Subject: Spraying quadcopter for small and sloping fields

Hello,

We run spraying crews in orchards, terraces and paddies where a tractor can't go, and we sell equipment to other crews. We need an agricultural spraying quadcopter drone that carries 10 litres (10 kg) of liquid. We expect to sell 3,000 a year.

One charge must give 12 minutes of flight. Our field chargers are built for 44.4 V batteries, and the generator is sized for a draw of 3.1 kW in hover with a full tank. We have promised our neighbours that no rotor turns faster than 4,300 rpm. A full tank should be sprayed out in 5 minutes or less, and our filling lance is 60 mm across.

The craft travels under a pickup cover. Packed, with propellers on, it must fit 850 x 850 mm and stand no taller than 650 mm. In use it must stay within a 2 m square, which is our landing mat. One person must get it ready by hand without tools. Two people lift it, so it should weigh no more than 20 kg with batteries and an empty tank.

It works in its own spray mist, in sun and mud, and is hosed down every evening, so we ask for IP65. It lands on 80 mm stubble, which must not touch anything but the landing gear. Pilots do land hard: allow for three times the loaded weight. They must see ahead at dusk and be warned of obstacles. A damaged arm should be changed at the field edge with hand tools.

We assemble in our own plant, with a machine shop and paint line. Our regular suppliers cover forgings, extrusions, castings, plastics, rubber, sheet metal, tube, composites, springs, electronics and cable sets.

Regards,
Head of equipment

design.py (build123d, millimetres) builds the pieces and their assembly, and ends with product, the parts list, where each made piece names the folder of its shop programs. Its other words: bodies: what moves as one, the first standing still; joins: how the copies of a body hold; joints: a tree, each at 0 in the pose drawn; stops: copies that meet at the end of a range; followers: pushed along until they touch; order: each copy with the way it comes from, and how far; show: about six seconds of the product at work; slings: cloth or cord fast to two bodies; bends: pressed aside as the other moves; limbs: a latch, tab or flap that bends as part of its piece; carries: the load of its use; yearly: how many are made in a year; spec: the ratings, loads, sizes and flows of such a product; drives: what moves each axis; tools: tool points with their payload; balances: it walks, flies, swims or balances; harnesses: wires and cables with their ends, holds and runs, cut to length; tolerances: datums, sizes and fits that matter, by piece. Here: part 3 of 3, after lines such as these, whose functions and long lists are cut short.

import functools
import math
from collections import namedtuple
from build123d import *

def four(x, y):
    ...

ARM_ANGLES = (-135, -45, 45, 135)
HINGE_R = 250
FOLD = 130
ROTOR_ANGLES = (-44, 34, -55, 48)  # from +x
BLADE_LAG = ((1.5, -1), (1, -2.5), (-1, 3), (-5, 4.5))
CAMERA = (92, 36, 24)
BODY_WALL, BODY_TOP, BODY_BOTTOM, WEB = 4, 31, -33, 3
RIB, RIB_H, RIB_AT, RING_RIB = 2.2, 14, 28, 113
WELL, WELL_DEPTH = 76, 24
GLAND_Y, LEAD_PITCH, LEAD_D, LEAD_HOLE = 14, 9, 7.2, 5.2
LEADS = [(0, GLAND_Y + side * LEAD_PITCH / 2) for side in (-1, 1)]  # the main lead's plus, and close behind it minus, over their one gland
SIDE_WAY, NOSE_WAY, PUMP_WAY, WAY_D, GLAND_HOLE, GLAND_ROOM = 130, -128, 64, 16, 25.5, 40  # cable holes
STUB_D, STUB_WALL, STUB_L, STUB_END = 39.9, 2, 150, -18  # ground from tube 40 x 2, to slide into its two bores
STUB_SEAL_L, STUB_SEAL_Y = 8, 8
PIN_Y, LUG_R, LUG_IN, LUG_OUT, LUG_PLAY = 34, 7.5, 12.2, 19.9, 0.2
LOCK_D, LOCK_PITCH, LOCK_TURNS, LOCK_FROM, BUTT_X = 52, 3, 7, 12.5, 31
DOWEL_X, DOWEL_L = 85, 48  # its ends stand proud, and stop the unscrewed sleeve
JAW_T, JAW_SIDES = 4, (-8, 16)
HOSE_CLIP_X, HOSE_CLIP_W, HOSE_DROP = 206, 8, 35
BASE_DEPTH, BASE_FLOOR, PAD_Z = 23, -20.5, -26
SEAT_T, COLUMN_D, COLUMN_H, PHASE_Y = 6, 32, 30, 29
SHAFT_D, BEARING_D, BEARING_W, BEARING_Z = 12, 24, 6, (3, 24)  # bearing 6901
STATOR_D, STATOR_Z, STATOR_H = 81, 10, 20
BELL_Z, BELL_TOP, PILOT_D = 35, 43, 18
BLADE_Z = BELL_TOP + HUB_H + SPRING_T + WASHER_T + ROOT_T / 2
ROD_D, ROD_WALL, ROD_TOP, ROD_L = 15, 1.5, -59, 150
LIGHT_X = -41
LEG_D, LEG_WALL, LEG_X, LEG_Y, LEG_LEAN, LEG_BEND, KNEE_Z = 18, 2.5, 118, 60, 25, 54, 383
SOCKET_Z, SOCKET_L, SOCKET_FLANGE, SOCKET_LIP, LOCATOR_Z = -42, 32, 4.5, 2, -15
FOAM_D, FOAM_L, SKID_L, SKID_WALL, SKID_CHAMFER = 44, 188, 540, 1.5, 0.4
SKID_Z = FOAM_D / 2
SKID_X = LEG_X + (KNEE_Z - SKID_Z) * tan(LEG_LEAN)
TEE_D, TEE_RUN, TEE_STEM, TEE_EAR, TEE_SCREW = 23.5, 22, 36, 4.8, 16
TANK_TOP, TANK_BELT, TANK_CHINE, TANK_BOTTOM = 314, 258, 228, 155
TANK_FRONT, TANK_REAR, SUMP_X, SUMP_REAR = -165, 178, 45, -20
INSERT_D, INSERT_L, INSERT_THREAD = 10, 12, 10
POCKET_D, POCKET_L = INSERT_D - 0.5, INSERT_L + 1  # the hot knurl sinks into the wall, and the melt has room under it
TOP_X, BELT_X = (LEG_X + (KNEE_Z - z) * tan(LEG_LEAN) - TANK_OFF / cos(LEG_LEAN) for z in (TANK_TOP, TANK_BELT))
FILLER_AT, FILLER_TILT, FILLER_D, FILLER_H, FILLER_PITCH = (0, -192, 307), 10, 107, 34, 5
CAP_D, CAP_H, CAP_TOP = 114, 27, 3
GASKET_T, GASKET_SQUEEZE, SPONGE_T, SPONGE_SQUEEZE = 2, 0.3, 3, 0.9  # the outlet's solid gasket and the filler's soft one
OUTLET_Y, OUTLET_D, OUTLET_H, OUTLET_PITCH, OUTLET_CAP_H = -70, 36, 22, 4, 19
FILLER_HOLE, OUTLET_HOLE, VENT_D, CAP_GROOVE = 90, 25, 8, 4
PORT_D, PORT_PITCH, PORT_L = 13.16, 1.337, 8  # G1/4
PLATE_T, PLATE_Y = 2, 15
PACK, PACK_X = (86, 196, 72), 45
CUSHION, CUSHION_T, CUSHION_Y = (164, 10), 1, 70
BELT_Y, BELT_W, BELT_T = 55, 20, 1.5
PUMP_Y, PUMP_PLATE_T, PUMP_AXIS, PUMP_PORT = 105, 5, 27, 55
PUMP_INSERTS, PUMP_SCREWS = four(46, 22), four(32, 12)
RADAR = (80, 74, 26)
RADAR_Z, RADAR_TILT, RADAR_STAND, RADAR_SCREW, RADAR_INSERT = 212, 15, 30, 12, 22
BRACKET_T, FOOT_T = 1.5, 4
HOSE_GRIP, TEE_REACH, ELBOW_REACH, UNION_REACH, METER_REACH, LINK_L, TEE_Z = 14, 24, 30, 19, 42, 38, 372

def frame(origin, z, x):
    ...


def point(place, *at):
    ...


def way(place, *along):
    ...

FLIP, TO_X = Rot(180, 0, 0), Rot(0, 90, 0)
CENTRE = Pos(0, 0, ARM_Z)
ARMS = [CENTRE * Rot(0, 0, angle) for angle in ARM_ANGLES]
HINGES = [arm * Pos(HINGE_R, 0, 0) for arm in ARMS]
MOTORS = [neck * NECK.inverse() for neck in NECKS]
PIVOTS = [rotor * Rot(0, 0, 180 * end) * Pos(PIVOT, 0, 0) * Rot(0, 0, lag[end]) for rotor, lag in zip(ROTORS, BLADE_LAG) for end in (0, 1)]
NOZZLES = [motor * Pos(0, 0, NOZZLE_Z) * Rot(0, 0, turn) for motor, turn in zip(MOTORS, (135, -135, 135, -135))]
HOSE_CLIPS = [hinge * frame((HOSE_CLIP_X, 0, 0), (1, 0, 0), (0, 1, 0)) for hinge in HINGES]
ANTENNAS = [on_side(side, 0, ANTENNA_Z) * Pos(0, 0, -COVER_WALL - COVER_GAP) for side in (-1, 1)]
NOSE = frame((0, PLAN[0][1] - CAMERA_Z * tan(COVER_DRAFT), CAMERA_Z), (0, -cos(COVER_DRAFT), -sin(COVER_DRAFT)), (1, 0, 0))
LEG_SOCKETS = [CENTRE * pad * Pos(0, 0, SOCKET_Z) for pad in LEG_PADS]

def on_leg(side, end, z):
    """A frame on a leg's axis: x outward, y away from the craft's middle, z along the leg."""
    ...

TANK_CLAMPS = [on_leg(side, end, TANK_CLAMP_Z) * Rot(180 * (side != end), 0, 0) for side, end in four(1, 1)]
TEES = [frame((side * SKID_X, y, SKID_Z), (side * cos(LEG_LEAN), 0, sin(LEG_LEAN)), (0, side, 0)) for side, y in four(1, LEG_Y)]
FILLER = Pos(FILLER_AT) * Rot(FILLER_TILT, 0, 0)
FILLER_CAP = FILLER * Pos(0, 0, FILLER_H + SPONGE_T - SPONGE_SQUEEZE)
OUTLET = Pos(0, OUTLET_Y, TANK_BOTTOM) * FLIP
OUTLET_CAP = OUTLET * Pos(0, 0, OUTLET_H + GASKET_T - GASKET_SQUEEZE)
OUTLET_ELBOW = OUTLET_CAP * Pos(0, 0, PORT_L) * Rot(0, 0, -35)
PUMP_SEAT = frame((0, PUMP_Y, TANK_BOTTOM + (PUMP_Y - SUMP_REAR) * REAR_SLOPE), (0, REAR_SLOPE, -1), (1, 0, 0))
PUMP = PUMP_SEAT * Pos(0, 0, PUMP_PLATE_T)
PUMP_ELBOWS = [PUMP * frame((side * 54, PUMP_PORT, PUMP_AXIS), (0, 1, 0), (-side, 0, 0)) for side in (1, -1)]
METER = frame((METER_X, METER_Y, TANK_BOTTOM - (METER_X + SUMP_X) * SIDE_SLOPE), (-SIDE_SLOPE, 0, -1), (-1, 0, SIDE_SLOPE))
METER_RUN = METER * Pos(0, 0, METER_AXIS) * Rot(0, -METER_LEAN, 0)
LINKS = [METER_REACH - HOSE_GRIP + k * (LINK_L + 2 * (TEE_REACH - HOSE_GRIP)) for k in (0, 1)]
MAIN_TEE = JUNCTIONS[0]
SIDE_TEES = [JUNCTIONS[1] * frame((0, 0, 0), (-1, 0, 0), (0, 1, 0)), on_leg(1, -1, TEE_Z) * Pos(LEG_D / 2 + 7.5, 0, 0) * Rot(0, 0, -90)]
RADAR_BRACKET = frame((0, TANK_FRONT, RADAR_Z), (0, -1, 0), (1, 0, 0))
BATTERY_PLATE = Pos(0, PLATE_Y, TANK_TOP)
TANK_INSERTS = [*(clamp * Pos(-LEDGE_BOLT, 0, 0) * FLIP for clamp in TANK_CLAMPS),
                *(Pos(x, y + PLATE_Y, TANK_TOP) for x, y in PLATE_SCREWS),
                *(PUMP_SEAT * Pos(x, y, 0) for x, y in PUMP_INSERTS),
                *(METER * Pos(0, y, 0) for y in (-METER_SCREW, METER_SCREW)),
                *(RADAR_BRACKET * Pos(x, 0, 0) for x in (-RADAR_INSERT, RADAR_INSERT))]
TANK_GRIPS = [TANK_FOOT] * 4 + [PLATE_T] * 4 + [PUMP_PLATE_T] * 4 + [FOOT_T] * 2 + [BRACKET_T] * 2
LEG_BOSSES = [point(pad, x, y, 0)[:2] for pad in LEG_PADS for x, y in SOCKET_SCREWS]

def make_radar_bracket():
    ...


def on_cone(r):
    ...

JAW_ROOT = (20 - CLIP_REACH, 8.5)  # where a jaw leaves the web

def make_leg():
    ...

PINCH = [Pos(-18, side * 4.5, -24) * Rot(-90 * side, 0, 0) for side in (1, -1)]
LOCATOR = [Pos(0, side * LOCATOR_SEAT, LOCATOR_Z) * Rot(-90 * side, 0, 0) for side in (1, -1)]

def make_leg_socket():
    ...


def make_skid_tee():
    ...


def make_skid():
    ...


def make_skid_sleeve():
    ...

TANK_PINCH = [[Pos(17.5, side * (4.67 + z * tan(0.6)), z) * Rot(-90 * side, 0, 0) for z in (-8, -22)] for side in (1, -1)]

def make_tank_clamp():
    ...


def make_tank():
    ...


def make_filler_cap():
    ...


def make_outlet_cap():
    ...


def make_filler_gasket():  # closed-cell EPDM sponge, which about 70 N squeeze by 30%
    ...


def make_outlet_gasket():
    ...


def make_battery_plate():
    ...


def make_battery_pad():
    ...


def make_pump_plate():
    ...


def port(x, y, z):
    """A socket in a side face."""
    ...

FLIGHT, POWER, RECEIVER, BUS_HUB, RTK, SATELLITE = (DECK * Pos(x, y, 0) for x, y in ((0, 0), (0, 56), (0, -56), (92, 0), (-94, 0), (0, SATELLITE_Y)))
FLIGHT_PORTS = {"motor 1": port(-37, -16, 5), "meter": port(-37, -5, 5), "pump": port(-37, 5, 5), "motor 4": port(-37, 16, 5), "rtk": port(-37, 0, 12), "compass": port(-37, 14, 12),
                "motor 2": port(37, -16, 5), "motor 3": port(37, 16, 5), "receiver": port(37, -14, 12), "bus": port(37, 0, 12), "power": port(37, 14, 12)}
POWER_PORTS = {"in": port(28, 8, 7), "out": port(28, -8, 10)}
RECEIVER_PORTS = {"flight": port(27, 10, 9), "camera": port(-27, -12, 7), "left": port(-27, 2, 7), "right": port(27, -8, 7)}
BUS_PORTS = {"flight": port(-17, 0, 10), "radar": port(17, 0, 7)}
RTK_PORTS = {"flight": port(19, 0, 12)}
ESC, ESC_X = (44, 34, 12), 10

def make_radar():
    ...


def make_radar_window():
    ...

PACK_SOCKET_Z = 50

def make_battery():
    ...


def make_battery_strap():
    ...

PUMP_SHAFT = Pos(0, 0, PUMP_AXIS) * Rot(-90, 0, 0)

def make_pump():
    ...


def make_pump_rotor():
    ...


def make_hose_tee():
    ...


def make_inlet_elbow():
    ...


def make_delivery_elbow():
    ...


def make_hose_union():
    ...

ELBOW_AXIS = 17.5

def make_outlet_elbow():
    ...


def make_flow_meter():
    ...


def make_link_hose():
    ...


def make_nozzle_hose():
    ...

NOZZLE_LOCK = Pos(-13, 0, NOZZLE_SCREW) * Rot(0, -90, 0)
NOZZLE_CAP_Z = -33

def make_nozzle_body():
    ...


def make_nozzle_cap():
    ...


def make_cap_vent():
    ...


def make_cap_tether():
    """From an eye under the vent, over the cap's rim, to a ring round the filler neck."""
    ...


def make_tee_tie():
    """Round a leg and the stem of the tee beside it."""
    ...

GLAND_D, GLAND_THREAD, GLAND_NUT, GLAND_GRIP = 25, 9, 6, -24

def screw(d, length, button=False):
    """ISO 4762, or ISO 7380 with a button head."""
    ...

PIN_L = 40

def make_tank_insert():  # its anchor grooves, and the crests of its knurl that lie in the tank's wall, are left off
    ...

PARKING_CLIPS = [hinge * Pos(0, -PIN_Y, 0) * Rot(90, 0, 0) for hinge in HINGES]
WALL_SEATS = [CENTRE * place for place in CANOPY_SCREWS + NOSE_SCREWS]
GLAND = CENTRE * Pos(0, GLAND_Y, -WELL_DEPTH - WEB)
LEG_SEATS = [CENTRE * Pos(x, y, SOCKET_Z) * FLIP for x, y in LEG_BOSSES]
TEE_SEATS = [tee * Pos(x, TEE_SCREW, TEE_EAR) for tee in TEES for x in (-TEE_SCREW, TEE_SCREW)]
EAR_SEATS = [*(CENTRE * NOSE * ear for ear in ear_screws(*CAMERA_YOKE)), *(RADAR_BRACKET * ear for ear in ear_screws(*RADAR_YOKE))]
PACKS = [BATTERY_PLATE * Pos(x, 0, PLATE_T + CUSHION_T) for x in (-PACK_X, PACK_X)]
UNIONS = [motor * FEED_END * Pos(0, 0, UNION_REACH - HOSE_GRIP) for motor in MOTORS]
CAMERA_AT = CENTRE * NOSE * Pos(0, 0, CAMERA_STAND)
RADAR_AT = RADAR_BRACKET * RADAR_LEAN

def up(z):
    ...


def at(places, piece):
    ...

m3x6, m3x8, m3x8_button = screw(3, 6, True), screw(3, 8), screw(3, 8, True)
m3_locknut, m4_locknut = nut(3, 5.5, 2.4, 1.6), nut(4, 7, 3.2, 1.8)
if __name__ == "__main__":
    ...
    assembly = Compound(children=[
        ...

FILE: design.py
        *at(NOZZLES, make_nozzle_body()),  # Nozzle body
        *at([nozzle * up(NOZZLE_CAP_Z) for nozzle in NOZZLES], make_nozzle_cap()),  # Nozzle cap
        *at([nozzle * NOZZLE_LOCK for nozzle in NOZZLES], m3x8_button),  # Nozzle screw
        *at(MOTORS, make_nozzle_hose()),  # Nozzle hose
        *at(UNIONS, make_hose_union()),  # Hose union
        *at(LEG_SOCKETS, make_leg_socket()),  # Leg socket
        *at([seat * up(SOCKET_FLANGE) for seat in LEG_SEATS], screw(4, 12)),  # Socket screw
        *at([socket * PINCH[0] for socket in LEG_SOCKETS], screw(4, 16)),  # Leg clamp screw
        *at([socket * PINCH[1] for socket in LEG_SOCKETS], m4_locknut),  # Leg clamp nut
        *at([socket * LOCATOR[0] for socket in LEG_SOCKETS], screw(3, 30)),  # Leg locating screw
        *at([socket * LOCATOR[1] for socket in LEG_SOCKETS], m3_locknut),  # Leg locating nut
        *at([socket * up(-SOCKET_LIP) for socket in LEG_SOCKETS], make_leg()),  # Leg
        *at(TEES, make_skid_tee()),  # Skid tee
        *at(TEE_SEATS, screw(4, 16)),  # Tee screw
        *at([seat * up(-2 * TEE_EAR) * FLIP for seat in TEE_SEATS], m4_locknut),  # Tee nut
        *at([Pos(side * SKID_X, SKID_L / 2, SKID_Z) * Rot(90, 0, 0) for side in (-1, 1)], make_skid()),  # Skid
        *at([Pos(side * SKID_X, end * SKID_L / 2, SKID_Z) * Rot(90 * end, 0, 0) for side, end in four(1, 1)], make_skid_sleeve()),  # Skid sleeve
        *at(TANK_CLAMPS, make_tank_clamp()),  # Tank clamp
        *at([clamp * seat for clamp in TANK_CLAMPS for seat in TANK_PINCH[0]], screw(4, 16)),  # Tank clamp screw
        *at([clamp * seat for clamp in TANK_CLAMPS for seat in TANK_PINCH[1]], m4_locknut),  # Tank clamp nut
        Pos() * make_tank(),  # Tank-1
        *at(TANK_INSERTS, make_tank_insert()),  # Tank insert
        *at([seat * up(grip) for seat, grip in zip(TANK_INSERTS, TANK_GRIPS)], screw(5, 10, True)),  # Tank screw
        FILLER_CAP * make_filler_cap(),  # Filler cap-1
        FILLER_CAP * up(-SPONGE_T) * make_filler_gasket(),  # Filler gasket-1
        FILLER_CAP * make_cap_vent(),  # Cap vent-1
        FILLER_CAP * make_cap_tether(),  # Cap tether-1
        OUTLET_CAP * make_outlet_cap(),  # Outlet cap-1
        OUTLET_CAP * up(-GASKET_T) * make_outlet_gasket(),  # Outlet gasket-1
        OUTLET_ELBOW * make_outlet_elbow(),  # Outlet elbow-1
        BATTERY_PLATE * make_battery_plate(),  # Battery plate-1
        *at([BATTERY_PLATE * Pos(0, y, PLATE_T) for y in (-CUSHION_Y, CUSHION_Y)], make_battery_pad()),  # Battery pad
        *at(PACKS, make_battery()),  # Battery
        *at([BATTERY_PLATE * Pos(0, y, 0) for y in (-BELT_Y, BELT_Y)], make_battery_strap()),  # Battery strap
        PUMP_SEAT * make_pump_plate(),  # Pump plate-1
        PUMP * make_pump(),  # Pump-1
        PUMP * PUMP_SHAFT * make_pump_rotor(),  # Pump eccentric shaft-1
        *at([PUMP * Pos(x, y, FOOT_T) for x, y in PUMP_SCREWS], screw(4, 8, True)),  # Pump screw
        PUMP_ELBOWS[0] * make_inlet_elbow(),  # Inlet elbow-1
        PUMP_ELBOWS[1] * make_delivery_elbow(),  # Delivery elbow-1
        METER * make_flow_meter(),  # Flow meter-1
        *at([METER_RUN * Pos(x, 0, 0) * TO_X for x in LINKS], make_link_hose()),  # Link hose
        *at([MAIN_TEE, *SIDE_TEES], make_hose_tee()),  # Hose tee
        on_leg(1, -1, TEE_Z) * up(15) * make_tee_tie(),  # Cable tie-1
        RADAR_BRACKET * make_radar_bracket(),  # Radar bracket-1
        RADAR_AT * make_radar(),  # Radar-1
        RADAR_AT * up(RADAR[2] / 2) * make_radar_window(),  # Radar window-1
    ])


def made(folder, material, finish, **more):
    return {"folder": folder, "material": material, "finish": finish, **more}


def unit(name, material, finish, grams, **more):
    return {"bought": name, "material": material, "finish": finish, "grams": grams, **more}


def thread(male, d, pitch, start, end):
    return {"male": male, "d": d, "pitch": pitch, "from": start, "to": end}


def stainless(name):
    return {"bought": name, "material": "stainless steel 304", "finish": "stainless steel"}


ORANGE, BLACK, ANODISED, PAINTED, RUBBER = "#f58a2e plastic", "black plastic", "#1b1b1d anodised", "black paint", "black rubber"
NYLON, CAST, ALLOY, SHEET = "PA6-GF30", "aluminium A380", "aluminium 6061-T6", "aluminium 5052-H32"
MOTOR = "brushless outrunner motor kit 8120, 100 KV, 44.4 V, sensorless, windings potted to IP65 with open air gaps between the coils"
PUMP_UNIT = "diaphragm pump with brushless motor, 44.4 V 60 W, 5 l/min, 3.5 bar, IP67, with controller"
NOZZLE = "spray nozzle with drip valve, strainer and 110-015 fan tip"
CAMERA_UNIT = "FPV camera with two LED lamps, 12 V 3 W, IP67"
RADAR_UNIT = "obstacle radar 24 GHz, CAN, 12 V 2 W, IP67"

pieces = {
    "Body": made("body", NYLON, BLACK),
    "Canopy": made("canopy", "ASA", ORANGE),
    "Lower trim": made("lower_trim", "ASA", ORANGE),
    "Canopy seal": made("canopy_seal", "silicone", RUBBER),
    "Distribution board": made("distribution_board", "FR4", "green"),
    "Electronics plate": made("electronics_plate", SHEET, ANODISED),
    "Camera bracket": made("camera_bracket", SHEET, ANODISED),
    "Radar bracket": made("radar_bracket", SHEET, ANODISED),
    "Arm stub": made("arm_stub", ALLOY, ANODISED),
    "Stub seal": made("stub_seal", "TPE", RUBBER),
    "Root collar": made("root_collar", "TPE", RUBBER),
    "Inner hinge half": made("inner_hinge", CAST, PAINTED, threads=[thread(True, LOCK_D, LOCK_PITCH, (LOCK_FROM, 0, 0), (BUTT_X, 0, 0))]),
    "Outer hinge half": made("outer_hinge", CAST, PAINTED),
    "Lock sleeve": made("lock_sleeve", NYLON, BLACK, threads=[thread(False, LOCK_D, LOCK_PITCH, (LOCK_FROM, 0, 0), (on_cone(LOCK_D / 2)[0], 0, 0))]),
    "Parking clip": made("parking_clip", "acetal (POM)", BLACK),
    "Hose clip": made("hose_clip", "PA6", BLACK),
    "Motor base": made("motor_base", CAST, PAINTED),
    "Clamp cap": made("clamp_cap", CAST, PAINTED),
    "Stator seat": made("stator_seat", CAST, PAINTED),
    "Motor shaft": made("motor_shaft", "stainless steel 420", "stainless steel"),
    "Bell": made("bell", CAST, PAINTED),
    "Propeller hub": made("propeller_hub", CAST, PAINTED),
    "Hub strap": made("hub_strap", SHEET, ANODISED),
    "Propeller blade CCW": made("blade_ccw", NYLON, "#45474d plastic"),
    "Propeller blade CW": made("blade_cw", NYLON, "#45474d plastic"),
    "Rod root": made("rod_root", "silicone", RUBBER),
    "Drop rod": made("drop_rod", ALLOY, ANODISED),
    "Leg": made("leg", ALLOY, ANODISED),  # bent as T4, then aged
    "Leg socket": made("leg_socket", NYLON, BLACK),
    "Skid tee": made("skid_tee", NYLON, BLACK),
    "Skid": made("skid", ALLOY, ANODISED),
    "Skid sleeve": made("skid_sleeve", "foam", "#262626 rubber"),
    "Tank clamp": made("tank_clamp", NYLON, BLACK),
    "Tank": made("tank", "HDPE", "white plastic", threads=[thread(True, FILLER_D, FILLER_PITCH, point(FILLER, 0, 0, FILLER_H), point(FILLER, 0, 0, 7)),
                                                           thread(True, OUTLET_D, OUTLET_PITCH, point(OUTLET, 0, 0, OUTLET_H), point(OUTLET, 0, 0, 7))]),
    "Filler cap": made("filler_cap", "PP", BLACK, threads=[thread(False, FILLER_D, FILLER_PITCH, (0, 0, CAP_TOP - CAP_H), (0, 0, -CAP_GROOVE))]),
    "Outlet cap": made("outlet_cap", "PP", BLACK, threads=[thread(False, OUTLET_D, OUTLET_PITCH, (0, 0, CAP_TOP - OUTLET_CAP_H), (0, 0, -CAP_GROOVE)),
                                                           thread(False, PORT_D, PORT_PITCH, (0, 0, CAP_TOP), (0, 0, CAP_TOP - PORT_L))]),
    "Filler gasket": made("filler_gasket", "foam", RUBBER),
    "Outlet gasket": made("outlet_gasket", "rubber EPDM", RUBBER),
    "Battery plate": made("battery_plate", SHEET, ANODISED),
    "Battery pad": made("battery_pad", "rubber EPDM", RUBBER),
    "Pump plate": made("pump_plate", SHEET, ANODISED),

    "Arm tube": unit("roll-wrapped carbon tube 40 x 37 x 350, cross-drilled, one end sanded for bonding", "carbon fibre", "#1c1c1e plastic", 97),
    "Stator": unit(MOTOR, "electrical steel M270-35A", "copper", 365),
    "Magnet ring": unit(MOTOR, "mild steel S235", PAINTED, 155),
    "Speed controller": unit("potted field-oriented speed controller, 12S, 80 A", "aluminium", BLACK, 60),
    "Arm light": unit("LED position light, green, 5 V 0.5 W, IP67", "PC", "#35b887 plastic", 7),
    "Flight controller": unit("flight controller with gyros, accelerometers and barometer, 5 V 3 W", "aluminium", ANODISED, 87),
    "Power module": unit("power module, 12S in, 5 V and 12 V out, 3 A", "aluminium", ANODISED, 45),
    "Receiver": unit("2.4 GHz control and video receiver, 12 V 2 W", "aluminium", "dark grey paint", 40),
    "Bus hub": unit("CAN bus hub, 12 V", "ABS", BLACK, 30),
    "RTK module": unit("RTK receiver with two SMA sockets, 5 V 1 W", "aluminium", ANODISED, 55),
    "Satellite unit": unit("GNSS antenna with compass, 5 V 0.3 W", "ABS", BLACK, 45),
    "Antenna": unit("2.4 GHz rubber whip antenna, push-in panel mount", "rubber", RUBBER, 8),
    "Camera": unit(CAMERA_UNIT, "ASA", BLACK, 75, threads=[thread(False, 3, 0.5, (s * CAMERA[0] / 2, 0, CAMERA[2] / 2), (s * (CAMERA[0] / 2 - 6), 0, CAMERA[2] / 2)) for s in (-1, 1)]),
    "Camera lamp lens": unit(CAMERA_UNIT, "PC", "white plastic", 1),

    "Radar": unit(RADAR_UNIT, "ASA", BLACK, 130, threads=[thread(False, 3, 0.5, (s * RADAR[0] / 2, y, 0), (s * (RADAR[0] / 2 - 6), y, 0)) for s, y in four(1, RADAR_SCREW)]),
    "Radar window": unit(RADAR_UNIT, "PC", "#8f8880 plastic", 8),
    "Battery": unit("lithium polymer battery 6S 22.2 V 16 Ah in a hard case, with thermistor and an 80 V protection board for use in series, QS8-S anti-spark socket 110 A, 300 A peak", "PC-ABS", "#17181c plastic", 2100),
    "Battery strap": unit("hook-and-loop battery strap 20 x 600", "fabric", "black fabric", 14),
    "Pump": unit(PUMP_UNIT, NYLON, BLACK, 268),
    "Pump eccentric shaft": unit(PUMP_UNIT, "stainless steel 420", "steel", 70),
    "Flow meter": unit("turbine flow meter 0.3 to 6 l/min, 5 V, 8 mm push-in", "acetal (POM)", BLACK, 60),
    "Hose tee": unit("push-in tee, 8 mm tube, 10 bar", "acetal (POM)", BLACK, 12),
    "Inlet elbow": unit("push-in union elbow, 12 mm tube, 10 bar", "acetal (POM)", BLACK, 18),
    "Delivery elbow": unit("push-in reducing elbow, 12 to 8 mm tube, 10 bar", "acetal (POM)", BLACK, 15),
    "Hose union": unit("push-in reducing union, 8 to 6 mm tube, 10 bar", "acetal (POM)", BLACK, 6),
    "Outlet elbow": unit("push-in elbow G1/4 with captive O-ring, 12 mm tube, 10 bar", "acetal (POM)", BLACK, 26, threads=[thread(True, PORT_D, PORT_PITCH, (0, 0, 0), (0, 0, -7))]),
    "Link hose": unit("PU hose 8 x 5, cut to 38", "TPU", "clear", 2),
    "Nozzle hose": unit("PU hose 6 x 4, cut to 175", "TPU", "clear", 3),
    "Nozzle body": unit(NOZZLE, "acetal (POM)", BLACK, 28, threads=[thread(False, 3, 0.5, point(NOZZLE_LOCK, 0, 0, 0), point(NOZZLE_LOCK, 0, 0, -5.5))]),
    "Nozzle cap": unit(NOZZLE, "acetal (POM)", "#1f9e6b plastic", 8),
    "Cap vent": unit("snap-in breather valve, 8 mm hole", "rubber EPDM", RUBBER, 1),
    "Cap tether": unit("cap tether for a 107 mm neck", "TPE", "#3a3a3a rubber", 4),
    "Cable tie": unit("cable tie 4.8 x 200, nylon, 220 N", "PA6", BLACK, 1, flexible=True),
    "Grommet": unit("slit EPDM sealing ring, hole 16, cable 2.5 to 3, wall 3", "rubber EPDM", RUBBER, 2),
    "Pump lead grommet": unit("slit EPDM sealing ring, hole 16, cable 4 to 5, wall 3", "rubber EPDM", RUBBER, 2),
    "Cable gland": unit("cable gland M25 x 1.5 with sealing washer and two-hole insert, 2 cables 7 to 8, IP68", "PA6", BLACK, 20, threads=[thread(True, GLAND_D, 1.5, (0, 0, 0), (0, 0, GLAND_THREAD))]),
    "Gland nut": unit("lock nut M25 x 1.5 for a cable gland", "PA6", BLACK, 2.8, threads=[thread(False, GLAND_D, 1.5, (0, 0, 0), (0, 0, GLAND_NUT))]),
    "Rod clamp": unit("stepless ear clamp 17.8 to 21, band 7 x 0.6, stainless", "stainless steel 304", "blackened steel", 2.5, flexible=True),
    "Rod bush": unit("flanged compression limiter M3, 5 x 3.4, stainless", "stainless steel 304", "stainless steel", 0.4),
    "Blade wave spring": unit("wave spring 12.4 x 20, free height 2, 80 N/mm, stainless", "stainless spring steel 301", "stainless steel", 0.5),
    # The bell draws spray mist through the motor: the bearings are 6901-2RS, sealed on both sides and greased for life.
    "Bearing outer ring": {"bought": "BEARING 6901"},
    "Bearing inner ring": {"bought": "BEARING 6901"},
    "Bearing wave spring": unit("wave spring 12.2 x 15.8, free height 2, 40 N/mm, stainless", "stainless spring steel 301", "stainless steel", 0.2),
    "Shaft shim": unit("shim ring 12 x 15 x 0.5, hard stainless", "stainless spring steel 301", "stainless steel", 0.2),
    "Shaft circlip": unit("shaft circlip DIN 471 12 x 1, groove 11.5 x 1.1, stainless", "stainless spring steel 301", "stainless steel", 0.5, flexible=True),
    "Pivot bush": unit("round spacer M6 x 12, bore 6.2, outside 12 h9, stainless", "stainless steel 304", "stainless steel", 7.8),
    "Friction washer": unit("plastic washer M12, 12.4 x 20 x 0.5, thin, nylon", "PA6", BLACK, 0.1),
    "Wave washer": unit("wave spring 6.4 x 12, free height 1.5, 25 N/mm, stainless", "stainless spring steel 301", "stainless steel", 0.1),
    "Hinge pin": unit("shoulder screw 6 x 40, M5, ISO 7379, stainless", "stainless steel 304", "stainless steel", 13, threads=[thread(True, 5, 0.8, (0, 0, -PIN_L), (0, 0, -PIN_L - 9.5))]),
    "Tube pin": unit("slotted spring pin 4 x 48, stainless", "stainless spring steel 301", "stainless steel", 3),
    "Drive pin": unit("slotted spring pin 4 x 8, stainless", "stainless spring steel 301", "stainless steel", 0.5),
    "Tank insert": unit("blind heat-set insert M5, 10 x 12, knurled and grooved", "brass C360", "brass", 6, threads=[thread(False, 5, 0.8, (0, 0, 0), (0, 0, -INSERT_THREAD))]),
    "Insert M3": {"bought": "INSERT M3x6"},
    "Wall insert": {"bought": "INSERT M3x4"},
    "Insert M4": {"bought": "INSERT M4x8"},
    # Screws that have neither a lock nut nor thread lock are bought with a locking patch.
    **{name: stainless(size) for size, names in {
        "ISO7380 M3x6": ["Bracket screw"],
        "ISO7380 M3x8": ["Canopy screw", "Trim screw", "Board screw", "Plate screw", "Nose screw", "Rod screw", "Nozzle screw"],
        "ISO7380 M4x8": ["Pump screw"],
        "ISO7380 M5x10": ["Tank screw"],
        "ISO4762 M3x8": ["Hub screw with thread lock"],
        "ISO4762 M3x12": ["Clamp screw with thread lock", "Hose clip screw"],
        "ISO4762 M3x25": ["Motor screw with thread lock"],
        "ISO4762 M3x30": ["Leg locating screw"],
        "ISO4762 M4x12": ["Socket screw"],
        "ISO4762 M4x16": ["Leg clamp screw", "Tee screw", "Tank clamp screw"],
        "ISO4762 M4x55": ["Stub bolt"],
        "ISO4762 M6x25": ["Pivot bolt with thread lock"],
        "ISO4762 M6x60": ["Arm bolt"],
        "ISO10511 M3": ["Hose clip nut", "Leg locating nut"],
        "ISO10511 M4": ["Stub nut", "Leg clamp nut", "Tee nut", "Tank clamp nut"],
        "ISO7040 M5": ["Hinge nut"],
        "ISO7040 M6": ["Arm nut"]}.items() for name in names},
}


def one(name, k=0):
    return f"{name}-{k + 1}"


def some(name, count, k=0):
    """The k-th set of so many copies."""
    return [one(name, k * count + i) for i in range(count)]


def blade(k, end):
    return one("Propeller blade CW" if k % 2 else "Propeller blade CCW", 2 * (k // 2) + end)


X, Y, Z, BACK, FRONT, DOWN = (1, 0, 0), (0, 1, 0), (0, 0, 1), (-1, 0, 0), (0, -1, 0), (0, 0, -1)


def put(copies, along=Z, travel=40, place=Pos()):
    return {"put": [copies] if isinstance(copies, str) else copies, "from": way(place, *along), "travel": travel}


def each(name, seats, first=0, travel=20):
    return [put(one(name, first + i), Z, travel, seat) for i, seat in enumerate(seats)]


UNLOCKED = 360 * LOCK_TURNS
bodies = {"frame": ["Body-1"], "pump shaft": ["Pump eccentric shaft-1"], "filler cap": ["Filler cap-1", "Filler gasket-1", "Cap vent-1"]}
joints = [{"name": "pump", "type": "hinge", "on": "frame", "moves": "pump shaft", "at": point(PUMP, 0, 0, PUMP_AXIS), "axis": way(PUMP, *Y)},
          {"name": "filler", "type": "screw", "on": "frame", "moves": "filler cap", "at": point(FILLER_CAP, 0, 0, 0), "axis": way(FILLER, *Z), "pitch": FILLER_PITCH, "range": [0, 1800], "comes_out": True}]
drives = [{"joint": "pump", "by": ["Pump-1", "Pump eccentric shaft-1"], "rated": 0.15, "peak": 0.35, "speed": 18000}]
stops, limbs, followers, arm_steps, rod_steps, propeller_steps = [], [], [], [], [], []
joins = [*([insert, "Body-1", "press"] for insert in some("Insert M3", 12) + some("Wall insert", 6) + some("Insert M4", len(LEG_BOSSES))),  # knurled and set hot
         *([insert, "Tank-1", "press"] for insert in some("Tank insert", len(TANK_INSERTS))),
         *([one(box), "Electronics plate-1", "glue"] for box in ("Flight controller", "Power module", "Receiver", "Bus hub", "RTK module", "Satellite unit")),  # on double-sided foam pads
         *([antenna, "Body-1", "press"] for antenna in some("Antenna", 2)),  # barbed rubber stems
         *([pad, "Battery plate-1", "glue"] for pad in some("Battery pad", 2)),
         *([strap, held, "tie"] for strap in some("Battery strap", 2) for held in ("Battery-1", "Battery-2", "Battery plate-1")),  # closed by hook and loop
         # Push-in fittings hold their tubes by a toothed collet, here and at the nozzles
         ["Inlet elbow-1", "Pump-1", "press"], ["Delivery elbow-1", "Pump-1", "press"],
         ["Link hose-1", "Flow meter-1", "press"], ["Link hose-1", "Hose tee-1", "press"], ["Link hose-2", "Hose tee-1", "press"], ["Link hose-2", "Hose tee-2", "press"],
         ["Cable tie-1", "Hose tee-3", "tie"], ["Cable tie-1", "Leg-2", "tie"], ["Filler gasket-1", "Filler cap-1", "press"]]  # the gasket snaps into the groove behind the thread

for k, (hinge, motor) in enumerate(zip(HINGES, MOTORS)):
    n, after = k + 1, (k + 1) % 4
    own = functools.partial(one, k=k)
    outer, inner = some("Bearing outer ring", 2, k), some("Bearing inner ring", 2, k)
    washers = some("Friction washer", 4, k)
    bodies[f"arm {n}"] = [*map(own, ("Outer hinge half", "Arm tube", "Tube pin", "Hose clip", "Hose clip screw", "Hose clip nut", "Motor base", "Clamp cap", "Speed controller", "Arm light", "Stator seat", "Stator",
                                     "Drive pin", "Rod root", "Rod clamp", "Drop rod", "Nozzle body", "Nozzle cap", "Nozzle screw", "Nozzle hose", "Hose union")),
                          *outer, *some("Clamp screw with thread lock", 4, k), *some("Motor screw with thread lock", 4, k), *some("Rod screw", 2, k), *some("Rod bush", 2, k)]
    bodies[f"sleeve {n}"] = [own("Lock sleeve")]
    bodies[f"clip {n}"] = [own("Parking clip")]
    bodies[f"rotor {n}"] = [*map(own, ("Bell", "Motor shaft", "Bearing wave spring", "Shaft shim", "Shaft circlip", "Magnet ring", "Propeller hub", "Hub strap")),
                            *inner, *washers, *some("Hub screw with thread lock", 4, k), *some("Pivot bush", 2, k), *some("Blade wave spring", 2, k), *some("Pivot bolt with thread lock", 2, k)]
    joints += [
        {"name": f"fold {n}", "type": "hinge", "on": "frame", "moves": f"arm {n}", "at": point(hinge, 0, PIN_Y, 0), "axis": Z, "range": [0, FOLD],
         "after": {f"lock {n}": UNLOCKED, f"lock {after + 1}": UNLOCKED, f"fold {after + 1}": 90, f"clip {after + 1}": FOLD}},
        {"name": f"lock {n}", "type": "screw", "on": f"arm {n}", "moves": f"sleeve {n}", "at": point(hinge, LOCK_FROM, 0, 0), "axis": way(hinge, *X), "pitch": LOCK_PITCH, "range": [0, UNLOCKED]},
        {"name": f"clip {n}", "type": "hinge", "on": "frame", "moves": f"clip {n}", "at": point(hinge, 0, -PIN_Y, 0), "axis": Z, "range": [-2, 163], "holds_by": [own("Wave washer"), own("Parking clip")]},
        {"name": f"rotor {n}", "type": "hinge", "on": f"arm {n}", "moves": f"rotor {n}", "at": point(motor, 0, 0, BEARING_Z[1]), "axis": way(motor, *Z)}]
    for end, letter in enumerate("ab"):
        bodies[f"blade {n}{letter}"] = [blade(k, end)]
        joints.append({"name": f"blade {n}{letter}", "type": "hinge", "on": f"rotor {n}", "moves": f"blade {n}{letter}", "at": point(PIVOTS[2 * k + end], 0, 0, BLADE_Z), "axis": way(motor, *Z),
                       "range": [limit - BLADE_LAG[k][end] for limit in ((-130, 132) if k % 2 else (-132, 130))], "holds_by": [washers[2 * end], blade(k, end)]})  # pressed by the wave spring under that washer
    for side, letter in zip((1, -1), "ab"):
        jaw, (x, y) = f"jaw {after + 1}{letter}", JAW_ROOT
        limbs.append({"name": jaw, "of": one("Parking clip", after), "box": [[x - 40, min(y * side, 30 * side), JAW_SIDES[0] - 1], [x + 3, max(y * side, 30 * side), JAW_SIDES[1] + 1]],
                      "at": point(PARKING_CLIPS[after], x, side * y, 0), "axis": way(PARKING_CLIPS[after], 0, 0, -side), "range": [0, 5.5]})
        followers.append({"joint": jaw, "between": [one("Parking clip", after), own("Arm tube")], "toward": -1})
    drives.append({"joint": f"rotor {n}", "by": [own("Stator"), own("Magnet ring")], "rated": 2.5, "peak": 5.5, "speed": 20700})
    stops += [{"joint": f"fold {n}", "at": 0, "between": [own("Outer hinge half"), own("Inner hinge half")]},
              {"joint": f"fold {n}", "at": FOLD, "between": [own("Arm tube"), one("Parking clip", after)]},
              {"joint": f"lock {n}", "at": 0, "between": [own("Lock sleeve"), own("Outer hinge half")]},
              {"joint": f"lock {n}", "at": UNLOCKED, "between": [own("Lock sleeve"), own("Tube pin")]}]
    joins += [[own("Arm tube"), own("Outer hinge half"), "glue"], [own("Tube pin"), own("Outer hinge half"), "press"], [own("Root collar"), own("Arm stub"), "press"],
              [own("Arm stub"), own("Inner hinge half"), "glue"], [own("Stub seal"), own("Inner hinge half"), "press"],
              [own("Hose clip"), own("Arm tube"), "clamp"], [own("Motor base"), own("Arm tube"), "clamp"],
              [own("Speed controller"), own("Motor base"), "glue"], [own("Arm light"), own("Motor base"), "glue"],
              [own("Stator"), own("Stator seat"), "glue"], [own("Motor shaft"), own("Bell"), "press"], [own("Magnet ring"), own("Bell"), "glue"],
              *([race, own("Stator seat"), "press"] for race in outer), *([race, own("Motor shaft"), "press"] for race in inner),  # push fits between shoulders and circlips
              [own("Drive pin"), own("Motor base"), "press"], [own("Drop rod"), own("Rod root"), "press"], [own("Rod clamp"), own("Rod root"), "clamp"],
              [own("Nozzle hose"), own("Nozzle body"), "press"], [own("Nozzle hose"), own("Hose union"), "press"],
              [own("Leg socket"), own("Leg"), "clamp"], [own("Tank clamp"), own("Leg"), "clamp"],
              [own("Skid tee"), own("Leg"), "clamp"], [own("Skid tee"), one("Skid", k in (1, 2)), "clamp"], [own("Skid sleeve"), one("Skid", k in (1, 2)), "press"]]
    # The shaft is pressed through the upper bearing while a tube, led up the seat's open bore, backs its inner ring.
    # The lower bearing follows under a sleeve that bears on both its rings, with the shaft's head and the seat's flange on the nest.
    motor_steps = [{"group": f"motor {n}", "steps": [
                        {"put": [own("Stator seat")]}, put([outer[1], inner[1]], Z, 20, motor), put(own("Stator"), Z, 40, motor),
                        {"group": f"bell {n}", "steps": [{"put": [own("Bell")]}, put(own("Motor shaft"), Z, 60, motor), put(own("Magnet ring"), DOWN, 50, motor), put(own("Bearing wave spring"), DOWN, 40, motor)]},
                        put(f"@bell {n}", Z, 50, motor), put([outer[0], inner[0]], DOWN, 20, motor), put(own("Shaft shim"), DOWN, 20, motor), put(own("Shaft circlip"), DOWN, 20, motor)]},
                    put(f"@motor {n}", Z, 40, motor), put(some("Motor screw with thread lock", 4, k), DOWN, 40, motor)]
    # An arm is built and wired on the bench; two bolts and two plugs change it in the field
    arm_steps += [{"group": f"whole arm {n}", "steps": [
                      {"put": [own("Inner hinge half")]}, put(own("Outer hinge half"), X, 50, hinge), put(own("Parking clip"), FRONT, 30, hinge), put(own("Wave washer"), FRONT, 30, hinge),
                      put(some("Hinge pin", 2, k), Z, 60), put(some("Hinge nut", 2, k), DOWN),
                      put(own("Lock sleeve"), X, 90, hinge), put(own("Arm tube"), X, 70, hinge), put(own("Tube pin"), Z, 60),
                      put(own("Hose clip"), X, 200, hinge), put(own("Hose clip screw"), Y, 20, hinge), put(own("Hose clip nut"), FRONT, 20, hinge),
                      put(own("Motor base"), DOWN), put(own("Drive pin"), DOWN, 20), put(own("Speed controller"), Z, 40, motor), put(own("Arm light"), DOWN, 20, motor),
                      put(own("Clamp cap")), put(some("Clamp screw with thread lock", 4, k)), *motor_steps,
                      put(own("Stub seal"), BACK, 60, hinge), put(own("Arm stub"), BACK, 50, hinge), put(some("Stub bolt", 2, k), Z, 60), put(some("Stub nut", 2, k), DOWN),
                      put(own("Root collar"), BACK, 100, hinge)]},
                  put(f"@whole arm {n}", X, 90, hinge), put(some("Arm bolt", 2, k), Z, 70), put(some("Arm nut", 2, k), DOWN)]
    rod_steps += [{"group": f"rod {n}", "steps": [
                      {"put": [own("Rod root")]}, put(own("Drop rod"), DOWN, 40, motor), put(own("Rod clamp"), DOWN, ROD_L, motor),
                      put([own("Nozzle body"), own("Nozzle cap")], DOWN, 40, motor), put(own("Nozzle screw"), BACK, 20, NOZZLES[k]),
                      {"put": [own("Nozzle hose")], "in_place": "threaded"}, put(own("Hose union"), Z, 20, UNIONS[k])]},
                  put(f"@rod {n}", DOWN, 20, motor), put(some("Rod bush", 2, k), DOWN, 70, motor), put(some("Rod screw", 2, k), DOWN, 70, motor)]
    propeller_steps += [put(copies, Z, 30, motor) for copies in (own("Propeller hub"), some("Hub screw with thread lock", 4, k), some("Pivot bush", 2, k), some("Blade wave spring", 2, k),
                                                                  washers[::2], [blade(k, 0), blade(k, 1)], washers[1::2], own("Hub strap"), some("Pivot bolt with thread lock", 2, k))]

socket_steps, leg_steps, skid_steps, locking_steps = [], [], [put(some("Skid", 2), Y, SKID_L)], []
for k, (socket, clamp, tee) in enumerate(zip(LEG_SOCKETS, TANK_CLAMPS, TEES)):
    socket_steps += [put(one("Leg socket", k), DOWN), put(some("Socket screw", 4, k), DOWN)]
    leg_steps += [put(one("Tank clamp", k), (0.8, 0, -0.6), 60, clamp), put(one("Tank screw", k), DOWN, 20, clamp), put(one("Leg", k), Z, 330, clamp),
                  put(some("Tank clamp screw", 2, k), Y, 20, clamp), put(some("Tank clamp nut", 2, k), FRONT, 20, clamp), put(one("Skid tee", k), FRONT, 40, tee)]
    skid_steps += [put(some("Tee screw", 2, k), Z, 30, tee), put(some("Tee nut", 2, k), DOWN, 20, tee), put(one("Skid sleeve", k), FRONT if k < 2 else Y, FOAM_L + 10)]
    locking_steps += [put(one("Leg locating screw", k), Y, 35, socket), put(one("Leg locating nut", k), FRONT, 20, socket),
                      put(one("Leg clamp screw", k), Y, 25, socket), put(one("Leg clamp nut", k), FRONT, 20, socket)]

tank_steps = [{"put": ["Tank-1"]}, *each("Tank insert", TANK_INSERTS),
              put("Battery plate-1"), *each("Tank screw", TANK_INSERTS[4:8], 4), put(some("Battery pad", 2)),
              put("Outlet gasket-1", DOWN), put("Outlet cap-1", DOWN), put("Outlet elbow-1", DOWN),
              put("Pump plate-1", Z, 30, PUMP), *each("Tank screw", TANK_INSERTS[8:12], 8), put(["Pump-1", "Pump eccentric shaft-1"], Z, 30, PUMP), put(some("Pump screw", 4), Z, 60, PUMP),
              put("Inlet elbow-1", X, 20), put("Delivery elbow-1", BACK, 20),
              put("Flow meter-1", Z, 30, METER), *each("Tank screw", TANK_INSERTS[12:14], 12),
              put("Radar bracket-1", DOWN, 70), *each("Tank screw", TANK_INSERTS[14:], 14), put(["Radar-1", "Radar window-1"], DOWN, 90), *each("Bracket screw", EAR_SEATS[2:], 2),
              {"group": "cap", "steps": [{"put": ["Filler cap-1"]}, put("Filler gasket-1", DOWN, 30, FILLER)]}, put("@cap", Z, 40, FILLER),
              {"put": ["Cap tether-1"], "in_place": "tied"}, put("Cap vent-1", Z, 20, FILLER)]  # the tether's ring is stretched over the cap

order = [{"put": ["Body-1"]}, put(some("Insert M3", 8)), put(some("Insert M3", 4, 2) + some("Insert M4", len(LEG_BOSSES)), DOWN), *each("Wall insert", WALL_SEATS),
         put("Cable gland-1", DOWN), put("Gland nut-1", Z, 60), {"group": "board", "steps": [{"put": ["Distribution board-1"]}]},
         put("@board", Z, 60), put(some("Board screw", 4), Z, 60), *arm_steps,
         put([*some("Grommet", 3), "Pump lead grommet-1"], DOWN, 50), put("Lower trim-1", DOWN, 60), put(some("Trim screw", 4), DOWN), *socket_steps,
         {"group": "undercarriage", "steps": [*tank_steps, *leg_steps, *skid_steps]}, put("@undercarriage", DOWN, 60), *locking_steps,
         *(put(copy, X, 25, METER_RUN) for copy in ("Link hose-1", "Hose tee-1", "Link hose-2", "Hose tee-2")), put("Hose tee-3", X), {"put": ["Cable tie-1"], "in_place": "tied"}, *rod_steps,
         put("Camera bracket-1", FRONT), put(some("Nose screw", 2), Z, 30, NOSE), put(["Camera-1", *some("Camera lamp lens", 2)], Z, 40, NOSE), *each("Bracket screw", EAR_SEATS[:2]),
         put("Electronics plate-1"), put(some("Plate screw", 4)), put(["Flight controller-1", "Power module-1", "Receiver-1", "Bus hub-1", "RTK module-1", "Satellite unit-1"]),
         *each("Antenna", ANTENNAS), put("Canopy seal-1"), put("Canopy-1", Z, 80), *each("Canopy screw", WALL_SEATS[:4]), *propeller_steps,
         {"put": some("Battery", 2), "path": [[0, 0, 4], [0, 300, 0]]}, {"put": some("Battery strap", 2), "in_place": "wound"}]

# Rails
#   44.4 V, 70 A in hover, 90 A without end, 260 A for seconds: two 6S packs in series -> QS8-S plugs (110 A, 300 A peak) -> AWG6 main lead -> distribution board J1 and J8.
#   Pulling a pack's plug isolates the craft; its leading contact charges the capacitors through 5.6 ohm, with 9 A at most.
#   44.4 V, each 17 A in hover, 22 A rated, 65 A for seconds: J2 to J5 -> arm leads -> speed controllers -> three phases of 26 A to each stator, 5 V to each arm light.
#   44.4 V, 1.4 A, 5 A fuse: J6 -> pump.    44.4 V, 0.4 A, 5 A fuse: J7 -> power module.
#   5 V 0.88 A and 12 V 0.58 A, back through two contacts of 2 A: power module -> flight controller -> receiver (camera), bus hub (radar), RTK module, compass, flow meter.
#   The flight controller sends a pulse to each speed controller and to the pump.
#   The motor rail has no fuse, which would drop the craft; the packs' own boards cut a short circuit.
# Bundles are sealed in their rings with silicone. Holds by "tape" are hook-and-loop ties or ties on stick-on mounts

def plug(copy, mouth, by, **more):
    return {"on": copy, "by": by, "at": point(mouth, 0, 0, 0), "out": way(mouth, *Z), "row": way(mouth, *X), **more}


def flight_plug(name, pins):
    return plug("Flight controller-1", FLIGHT * FLIGHT_PORTS[name], f"JST GH {pins}", after="Flight controller-1", keyed="marked sleeve")


def board_plug(ref):
    return {"board": "Distribution board-1", "ref": ref}


def hose_end(copy, mouth):
    return plug(copy, mouth * up(-HOSE_GRIP), "fitting")


def leg_tie(k, z, x=0, y=0):
    side, end = four(1, 1)[k]
    place = on_leg(side, end, z)
    return {"tie": one("Leg", k), "at": point(place, x, y, 0), "along": way(place, *Z)}


def inside(x, y, z):
    return point(CENTRE, x, y, z)


def gland(copy, x, y, z):
    return {"by": copy, "at": inside(x, y, z), "along": Z}


def lead(name, after, a, b, via, kind, d, holds=None, amps=0.3):
    """A ready-made cable or a hose from a to b."""
    cable = {"kind": kind, "d": d, "from": "a", "to": "b", **({} if "hose" in kind else {"amps": amps})}
    return {"name": name, "after": after, "ends": {"a": a, "b": b}, "holds": holds or {}, "runs": [["a", *via, "b"]], "cables": [cable]}


def jumper(name, port, b, via, nets, amps, holds=None):
    """Loose wires from the flight controller to a unit beside it: supply, two signals and return."""
    cores = zip(nets, ("red", "yellow", "white", "black"), (amps, 0.02, 0.02, amps))
    return {"name": name, "after": "Flight controller-1", "ends": {"a": flight_plug(port, 4), "b": b}, "holds": holds or {}, "runs": [{"via": ["a", *via, "b"], "cover": "twisted"}],
            "wires": [[net, f"a.{pin}", f"b.{pin}", f"AWG26 {colour}", load] for pin, (net, colour, load) in enumerate(cores, 1)]}


def inline(mouth, by, mate):
    """One side of a joint between two harnesses."""
    return {"by": by, "at": point(mouth, 0, 0, 0), "out": way(mouth, *Z), "row": way(mouth, *X), "mates": mate}


def pack_plug(k):
    return plug(one("Battery", k), PACKS[k] * frame((0, PACK[1] / 2 + 4, PACK_SOCKET_Z), Y, X), "QS8", amps=110, after="Battery strap-1", fitted_in_place=True)


# The main lead is soldered to the board on the bench and drawn through the gland as the board goes in.
# To keep its field from the compass, each wire is then twisted with its return, one turn in 100, right up to the plugs, which are fitted last.
harnesses = [{
    "name": "Main lead", "after": "Distribution board-1",
    "ends": {"plus": {**board_plug("J1"), "out": DOWN}, "minus": {**board_plug("J8"), "out": DOWN}, "left": pack_plug(0), "right": pack_plug(1)},
    "holds": {**{f"gland {k + 1}": {"by": "Cable gland-1", "at": point(GLAND, x, y - GLAND_Y, GLAND_GRIP), "along": Z, "after": "Board screw-1"} for k, (x, y) in enumerate(LEADS)},
              "pair": {"at": (-50, GLAND_Y, 398), "along": X}, "tie": {"by": "tape", "on": "Leg-4", "at": (-136, LEG_Y, 384), "along": Y, "after": "@undercarriage"},
              "fork": {"at": (-100, 225, 370), "along": X}},
    "runs": [*([end, 36, f"gland {k + 1}", 65, "pair"] for k, end in enumerate(("plus", "minus"))),
             *({"via": via, "cover": "twisted"} for via in (["pair", 112, (-112, 22, 394), "tie", 200, (-155, 175, 372), "fork"], ["fork", 103, "left"], ["fork", 205, (10, 225, 370), "right"]))],
    "wires": [["VBAT", "plus.1", "left.2", "AWG6 silicone red", 90], ["MID", "left.1", "right.2", "AWG6 silicone black", 90], ["GND", "minus.1", "right.1", "AWG6 silicone black", 90]]}]

# A speed controller comes potted with all its leads, so that nothing live lies bare in the drained base.
# Its phase leads are spliced to the stator's under adhesive-lined heat-shrink; the light's two joints are buried in its glue.
# Its plus and minus are twisted, one turn in 60, from their plug to the stub seal, under the braid too.
PHASES = [("U", "AWG14 silicone blue"), ("V", "AWG14 silicone yellow"), ("W", "AWG14 silicone orange")]
for k, (arm, motor) in enumerate(zip(ARMS, MOTORS)):
    n, esc, seal = k + 1, one("Speed controller", k), one("Stub seal", k)
    side, end = four(1, 1)[k]
    esc_face, joint = motor * Pos(ESC_X - ESC[0] / 2, 0, BASE_FLOOR), motor * frame((25, 3, -4.3), Y, BACK)
    harnesses += [
        {"name": f"Arm {n}", "after": esc,
         "ends": {"board": {**board_plug(f"J{n + 1}"), "after": f"@whole arm {n}"}, "flight": flight_plug(f"motor {n}", 2), "esc": plug(esc, esc_face * frame((0, 4, 8), BACK, Y), "lead")},
         "holds": {"fork": {"at": point(arm, 112, 11, -2), "along": way(arm, *X)},
                   "seal": {"by": seal, "at": point(HINGES[k], STUB_END + STUB_SEAL_L - 1.5, STUB_SEAL_Y, 0), "along": way(arm, *X), "after": seal},
                   "relief": {"by": "glue", "on": one("Motor base", k), "at": point(motor, -44, 8.5, -8.5), "along": way(motor, *X)}},  # potted in the base's neck
         "runs": [{"via": ["board", 50, "fork"], "cover": "twisted"}, {"via": ["flight", 100, inside(side * 50, end * 28, 28), point(arm, 68, 6, 10), "fork"], "cover": "twisted"},
                  {"via": ["fork", 128, point(arm, 136, 10, 0), point(arm, 211, 10, 0), "seal", 485, point(arm, HINGE_R + BUTT_X, 6, 0),
                           point(arm, HINGE_R + DOWEL_X, 10, 0), point(arm, 620, 0, -6), "relief", 33, "esc"], "cover": "braid"}],
         "wires": [["VBAT", "board.2", "esc.1", "AWG12 silicone red", 22], ["GND", "board.1", "esc.2", "AWG12 silicone black", 22],
                   [f"PWM{n}", "flight.1", "esc.3", "AWG26 silicone white", 0.01], ["GND", "flight.2", "esc.4", "AWG26 silicone black", 0.01]]},
        {"name": f"Phases {n}", "after": esc,
         "ends": {"esc": plug(esc, motor * frame((-4, -13, BASE_FLOOR + ESC[2] + 2), X, Y), "lead", pitch=4),
                  "joint": {**inline(joint * FLIP, "solder", f"Stator leads {n}.joint"), "pitch": 4, "body": f"arm {n}"}},
         "runs": [["esc", 39, point(motor, 18, -11, -4.3), "joint"]],
         "wires": [[f"{phase}{n}", f"esc.{pin}", f"joint.{pin}", size, 26] for pin, (phase, size) in enumerate(PHASES, 1)]},
        {"name": f"Stator leads {n}", "after": one("Stator", k),
         "ends": {"joint": {**inline(joint, "solder", f"Phases {n}.joint"), "pitch": 4, "body": f"arm {n}"},
                  "stator": plug(one("Stator", k), motor * frame((0, PHASE_Y + 1, STATOR_Z), DOWN, X), "lead", pitch=4)},
         "runs": [["joint", 48, point(motor, 11, 21, -7), "stator"]],
         "wires": [[f"{phase}{n}", f"joint.{pin}", f"stator.{pin}", size, 26] for pin, (phase, size) in enumerate(PHASES, 1)]},
        {"name": f"Light {n}", "after": one("Arm light", k),
         "ends": {"esc": plug(esc, esc_face * frame((0, -12, 6), BACK, Y), "lead"), "light": plug(one("Arm light", k), motor * Pos(LIGHT_X + 12, -4, PAD_Z), "solder")},
         "runs": [["esc", 25, "light"]],
         "wires": [[f"LED{n}", "esc.1", "light.1", "AWG28 red", 0.1], ["GND", "esc.2", "light.2", "AWG28 black", 0.1]]}]

LAST = "Canopy screw-4"
# The tank's leads part from the body at sealed plug pairs
METER_PAIR, RADAR_PAIR = (Pos(x, 0, 388) for x in (-SIDE_WAY, SIDE_WAY))
PUMP_PAIR = TANK_CLAMPS[2] * Pos(0, 19, 52)
SUPPLY = [("+5V", "red", 0.44), ("+5V", "red", 0.44), ("+12V", "yellow", 0.58), ("VSENSE", "white", 0.01), ("GND", "black", 0.73), ("GND", "black", 0.73)]
PUMP_CORES = [("VPUMP", "AWG20 silicone red", 1.4), ("GND", "AWG20 silicone black", 1.4), ("PWM5", "AWG26 white", 0.01), ("GND", "AWG26 black", 0.01)]
harnesses += [
    {"name": "Power module feed", "after": "Board screw-1", "ends": {"board": board_plug("J7"), "module": plug("Power module-1", POWER * POWER_PORTS["in"], "XT30", after="Power module-1")},
     "runs": [{"via": ["board", 105, inside(70, 18, 2), inside(62, 42, 28), inside(58, 60, 31), "module"], "cover": "twisted"}],
     "wires": [["VAUX", "board.2", "module.2", "AWG20 silicone red", 0.4], ["GND", "board.1", "module.1", "AWG20 silicone black", 0.4]]},
    {"name": "Controller supply", "after": "Flight controller-1",
     "ends": {"a": plug("Flight controller-1", FLIGHT * FLIGHT_PORTS["power"], "CLIK-Mate 6"), "b": plug("Power module-1", POWER * POWER_PORTS["out"], "CLIK-Mate 6")},
     "runs": [{"via": ["a", 70, inside(58, 32, 38), "b"], "cover": "twisted"}],
     "wires": [[net, f"a.{pin}", f"b.{pin}", f"AWG24 {colour}", amps] for pin, (net, colour, amps) in enumerate(SUPPLY, 1)]},
    jumper("Receiver link", "receiver", plug("Receiver-1", RECEIVER * RECEIVER_PORTS["flight"], "JST GH 4"), [65, inside(56, -31, 38)], ("+12V", "SBUS", "TELEMETRY", "GND"), 0.42),
    jumper("Bus link", "bus", plug("Bus hub-1", BUS_HUB * BUS_PORTS["flight"], "JST GH 4"), [32], ("+12V", "CANH", "CANL", "GND"), 0.17),
    jumper("RTK link", "rtk", plug("RTK module-1", RTK * RTK_PORTS["flight"], "JST GH 4"), [32], ("+5V", "TX", "RX", "GND"), 0.2),
    jumper("Compass lead", "compass", plug("Satellite unit-1", SATELLITE * port(-26, 0, 6), "lead"),
           [95, inside(-52, 5, 44), inside(-36, -18, 46), "pad", 85, inside(-30, -90, 39), inside(-42, -110, 33)], ("+5V", "SCL", "SDA", "GND"), 0.06,
           {"pad": {"by": "tape", "on": "Receiver-1", "at": point(RECEIVER, -18, 0, 15.3), "along": Y}}),
    lead("Satellite coax", "Satellite unit-1", plug("RTK module-1", RTK * frame((8, 28, 9), Y, X), "SMA"), plug("Satellite unit-1", SATELLITE * Rot(0, 0, 35) * port(-26, 0, 6), "lead"),
         [115, inside(-100, 58, 39), "pad", 150, inside(-68, -85, 38), inside(-52, -128, 34), inside(-38, -139, 32)], "coax RG178", 1.8,
         {"pad": {"by": "tape", "on": "RTK module-1", "at": point(RTK, 6, -20, 19), "along": (1, -3, 0)}}, 0.05),
    *(lead(f"Antenna coax {k + 1}", "Antenna-2", plug(one("Antenna", k), CENTRE * ANTENNAS[k] * up(-9) * FLIP, "lead"), plug("Receiver-1", RECEIVER * RECEIVER_PORTS[name], "U.FL", row=Z, exit=FRONT if k else Y),
           via, "coax 1.13", 1.2, amps=0.05)
      for k, (name, via) in enumerate((("left", [145, inside(-124, -20, 18), inside(-90, -38, 27), inside(-45, -36, 31)]), ("right", [175, inside(124, -20, 18), inside(95, -48, 28), inside(60, -84, 33), inside(40, -84, 31)])))),
    lead("Camera lead", "Camera-1", plug("Camera-1", CAMERA_AT * FLIP, "lead"), plug("Receiver-1", RECEIVER * RECEIVER_PORTS["camera"], "JST GH 4", after="Receiver-1"),
         [41, "gland", 58, inside(-16, -126, 18), "pad", 72, inside(-57, -88, 27)], "4x0.08 screened cable", 2.8,
         {"gland": gland("Grommet-3", 0, NOSE_WAY, 0), "pad": {"by": "tape", "on": "Body-1", "at": inside(-44, -RING_RIB - 1, RIB_H + 1.6), "along": (-3, 2, 0)}}),  # held down, clear of the plate's edge
    lead("Radar lead", "@undercarriage", plug("Radar-1", RADAR_AT * port(RADAR[0] / 2, -26, 0), "lead"), inline(RADAR_PAIR * FLIP, "M8 4", "Radar tail.a"),
         [225, (80, -185, 215), (115, -145, 275), (115, -112, 318), "pad", 110], "4x0.08 screened cable", 2.8,
         {"pad": {"by": "tape", "on": "Tank-1", "at": (115, -80, TANK_TOP + 1.6), "along": Y}}, 0.17),
    lead("Radar tail", "Bus hub-1", inline(RADAR_PAIR, "M8 4", "Radar lead.b"), plug("Bus hub-1", BUS_HUB * BUS_PORTS["radar"], "JST GH 4"),
         [53, "gland", 41], "4x0.08 screened cable", 2.8, {"gland": gland("Grommet-2", SIDE_WAY, 0, 0)}, 0.17),
    lead("Flow meter lead", "@undercarriage", plug("Flow meter-1", METER * frame((14, 19, 14), Y, X), "lead"), inline(METER_PAIR * FLIP, "M8 3", "Flow meter tail.a"),
         [170, (-168, 25, 225), "tie", 80], "3x0.08 cable", 2.8, {"tie": leg_tie(3, 312, y=-10.6)}, 0.02),
    lead("Flow meter tail", "Flight controller-1", inline(METER_PAIR, "M8 3", "Flow meter lead.b"), flight_plug("meter", 3),
         [53, "gland", 140, inside(-112, -32, 28), inside(-66, -24, 29)], "3x0.08 cable", 2.8, {"gland": gland("Grommet-1", -SIDE_WAY, 0, 0)}, 0.02),
    {"name": "Pump lead", "after": "@undercarriage",
     "ends": {"pump": plug("Pump-1", PUMP * frame((0, -50, PUMP_AXIS - 14), FRONT, X), "lead"), "pair": inline(PUMP_PAIR * FLIP, "M12 4", "Pump tail.pair")},
     "holds": {"rear": {"by": "tape", "on": "Tank-1", "at": (68, TANK_REAR + 3, 243), "along": X}, "side": {"by": "tape", "on": "Tank-1", "at": (round(BELT_X + 3), 98, 246), "along": (0, -1, 1)}},
     "runs": [{"via": ["pump", 96, "rear", 146, (95, 180, 241), (158, 120, 238), "side", 70, "pair"], "cover": "braid"}],
     "wires": [[net, f"pair.{pin}", f"pump.{pin}", size, amps] for pin, (net, size, amps) in enumerate(PUMP_CORES, 1)]},
    {"name": "Pump tail", "after": "@undercarriage",
     "ends": {"pair": inline(PUMP_PAIR, "M12 4", "Pump lead.pair"), "board": {**board_plug("J6"), "fitted_in_place": True}, "flight": flight_plug("pump", 2)},
     "holds": {"pad": {"by": "tape", "on": "Leg socket-3", "at": (LEG_X - 6, LEG_Y + 15, 401), "along": X}, "fork": gland("Pump lead grommet-1", 0, PUMP_WAY, -WELL_DEPTH - WEB / 2)},
     "runs": [{"via": ["pair", 33, "pad", 150, (80, 78, 402), (25, 68, 404), inside(0, PUMP_WAY, -46), "fork"], "cover": "braid"},
              ["fork", 60, inside(12, 66, -14), inside(8, 70, 2), "board"], ["fork", 125, inside(-14, 62, -10), inside(-46, 36, 18), inside(-56, 16, 29), "flight"]],
     "wires": [[net, source, f"pair.{pin}", size, amps] for pin, (source, (net, size, amps)) in enumerate(zip(("board.2", "board.1", "flight.1", "flight.2"), PUMP_CORES), 1)]},
    # A hose's length runs from tube stop to tube stop
    lead("Suction hose", LAST, hose_end("Outlet elbow-1", OUTLET_ELBOW * Pos(ELBOW_REACH, 0, ELBOW_AXIS) * TO_X), hose_end("Inlet elbow-1", PUMP_ELBOWS[0] * up(ELBOW_REACH)), [133], "clear PU hose 12x8", 12),
    lead("Delivery hose", LAST, hose_end("Delivery elbow-1", PUMP_ELBOWS[1] * up(TEE_REACH)), hose_end("Flow meter-1", METER_RUN * Rot(0, -90, 0) * up(METER_REACH)), [130], "clear PU hose 8x5", 8),
    lead("Cross hose", LAST, hose_end("Hose tee-1", MAIN_TEE * up(TEE_REACH)), hose_end("Hose tee-3", SIDE_TEES[1] * up(TEE_REACH)),
         [284, (-218, -34, 148), (-190, -38, 118), (-130, -70, 120), "pad", 379, (70, -85, 148), (150, -35, 195), (176, -25, 250), (170, -45, 305)], "clear PU hose 8x5", 8,
         {"pad": {"by": "tape", "on": "Tank-1", "at": (0, -106, TANK_BOTTOM - 4.2), "along": X}})]

ARM_HOSES = ([489, (-235, -102, 252), (-180, -130, 310), point(ARMS[0], 255, 0, -108), point(ARMS[0], 335, 0, -72)],
             [364, point(ARMS[1], 240, 20, -118), point(ARMS[1], 295, 5, -116), point(ARMS[1], 355, 0, -88)],
             [464, (160, 5, 370), (235, 75, 356), (275, 148, 362), (290, 229, 382), (298, 288, 418)],
             [554, (-240, 45, 255), (-175, 88, 335), point(ARMS[3], 215, 0, -80), point(ARMS[3], 305, 0, -58)])
for k, (hinge, clip) in enumerate(zip(HINGES, HOSE_CLIPS)):
    side, end = four(1, 1)[k]
    tee = SIDE_TEES[side > 0]
    mouth = tee * Rot(0, 90 * end * round(way(tee, *X)[1]), 0) * up(TEE_REACH)
    holds = {"clip": {"by": one("Hose clip", k), "at": point(clip, 0, -HOSE_DROP, HOSE_CLIP_W / 2), "along": way(hinge, *X)}}
    harnesses.append(lead(f"Arm hose {k + 1}", LAST, hose_end(one("Hose tee", 1 + (side > 0)), mouth), hose_end(one("Hose union", k), UNIONS[k] * up(UNION_REACH)),
                          [*ARM_HOSES[k], "clip", 217, point(hinge, 310, 0, -HOSE_DROP - 14)], "clear PU hose 8x5", 8, holds))


def spun(turns):
    """Neighbouring rotors turn opposite ways, and come to rest with their hubs across the arms."""
    return {f"rotor {k + 1}": (-1) ** k * 360 * turns + 90 - (turn - angle) % 180 for k, (turn, angle) in enumerate(zip(ROTOR_ANGLES, ARM_ANGLES))}


stowed = {name: value for n, (inner, outer) in enumerate(("ab", "ab", "ba", "ba"), 1)
          for name, value in ((f"blade {n}{inner}", 94), (f"blade {n}{outer}", -72), (f"lock {n}", UNLOCKED))}

product = {
    "name": "Agricultural spraying quadcopter drone, 10 litres",
    "yearly": 3000,
    "pieces": pieces,
    "bodies": bodies,
    "joins": joins,
    "joints": joints,
    "stops": stops,
    "limbs": limbs,
    "followers": followers,
    "bends": [["Antenna-1", "Arm tube-4"], ["Antenna-2", "Arm tube-2"]],
    "slings": [["Cap tether-1", "frame", "filler cap"]],
    "drives": drives,
    "tools": [{"on": "Tank-1", "at": [0, 0, TANK_BELT], "payload_kg": 10}],
    "carries": [{"on": ["Tank-1"], "newtons": 100}],  # the liquid; packs, pump and radar add their own weight
    "balances": True,
    "tolerances": {"Bell": {"features": [{"at": [0, 0, BELL_Z], "d": SHAFT_D, "size": "H6"}]},
                   "Tank": {"features": [{"at": point(place, 0, 0, -POCKET_L / 2), "d": POCKET_D, "size": [-0.5, 0.2]} for place in TANK_INSERTS]}},
    "harnesses": harnesses,
    "order": order,
    "show": [{"move": spun(1), "seconds": 0.8},
             {"move": {**spun(7), "pump": 2160}, "seconds": 3, "steady": True},
             {"move": stowed, "seconds": 1},
             {"move": {f"fold {n}": 90 for n in (1, 2, 3, 4)}, "seconds": 0.9},
             {"move": {f"clip {n}": FOLD for n in (1, 2, 3, 4)}, "seconds": 0.3},
             {"move": {f"fold {n}": FOLD for n in (1, 2, 3, 4)}, "seconds": 0.5}],
    "spec": {"grams": 18500, "size": [None, None, 567], "volts": 44.4, "watts": 3100, "run_hours": 0.2, "ip": 65, "use": "outdoor, wet", "rpm": 3450,
             "flows": [{"of": "water", "bar": 0, "in": point(FILLER, 0, 0, 10), "out": point(OUTLET_ELBOW, ELBOW_REACH - 2, 0, ELBOW_AXIS), "bore": 7},
                       *({"of": "water", "bar": 3.5, "in": point(union, 0, 0, UNION_REACH - 2), "out": point(nozzle, 0, 0, NOZZLE_CAP_Z - 24), "bore": 3} for union, nozzle in zip(UNIONS, NOZZLES))]},
}
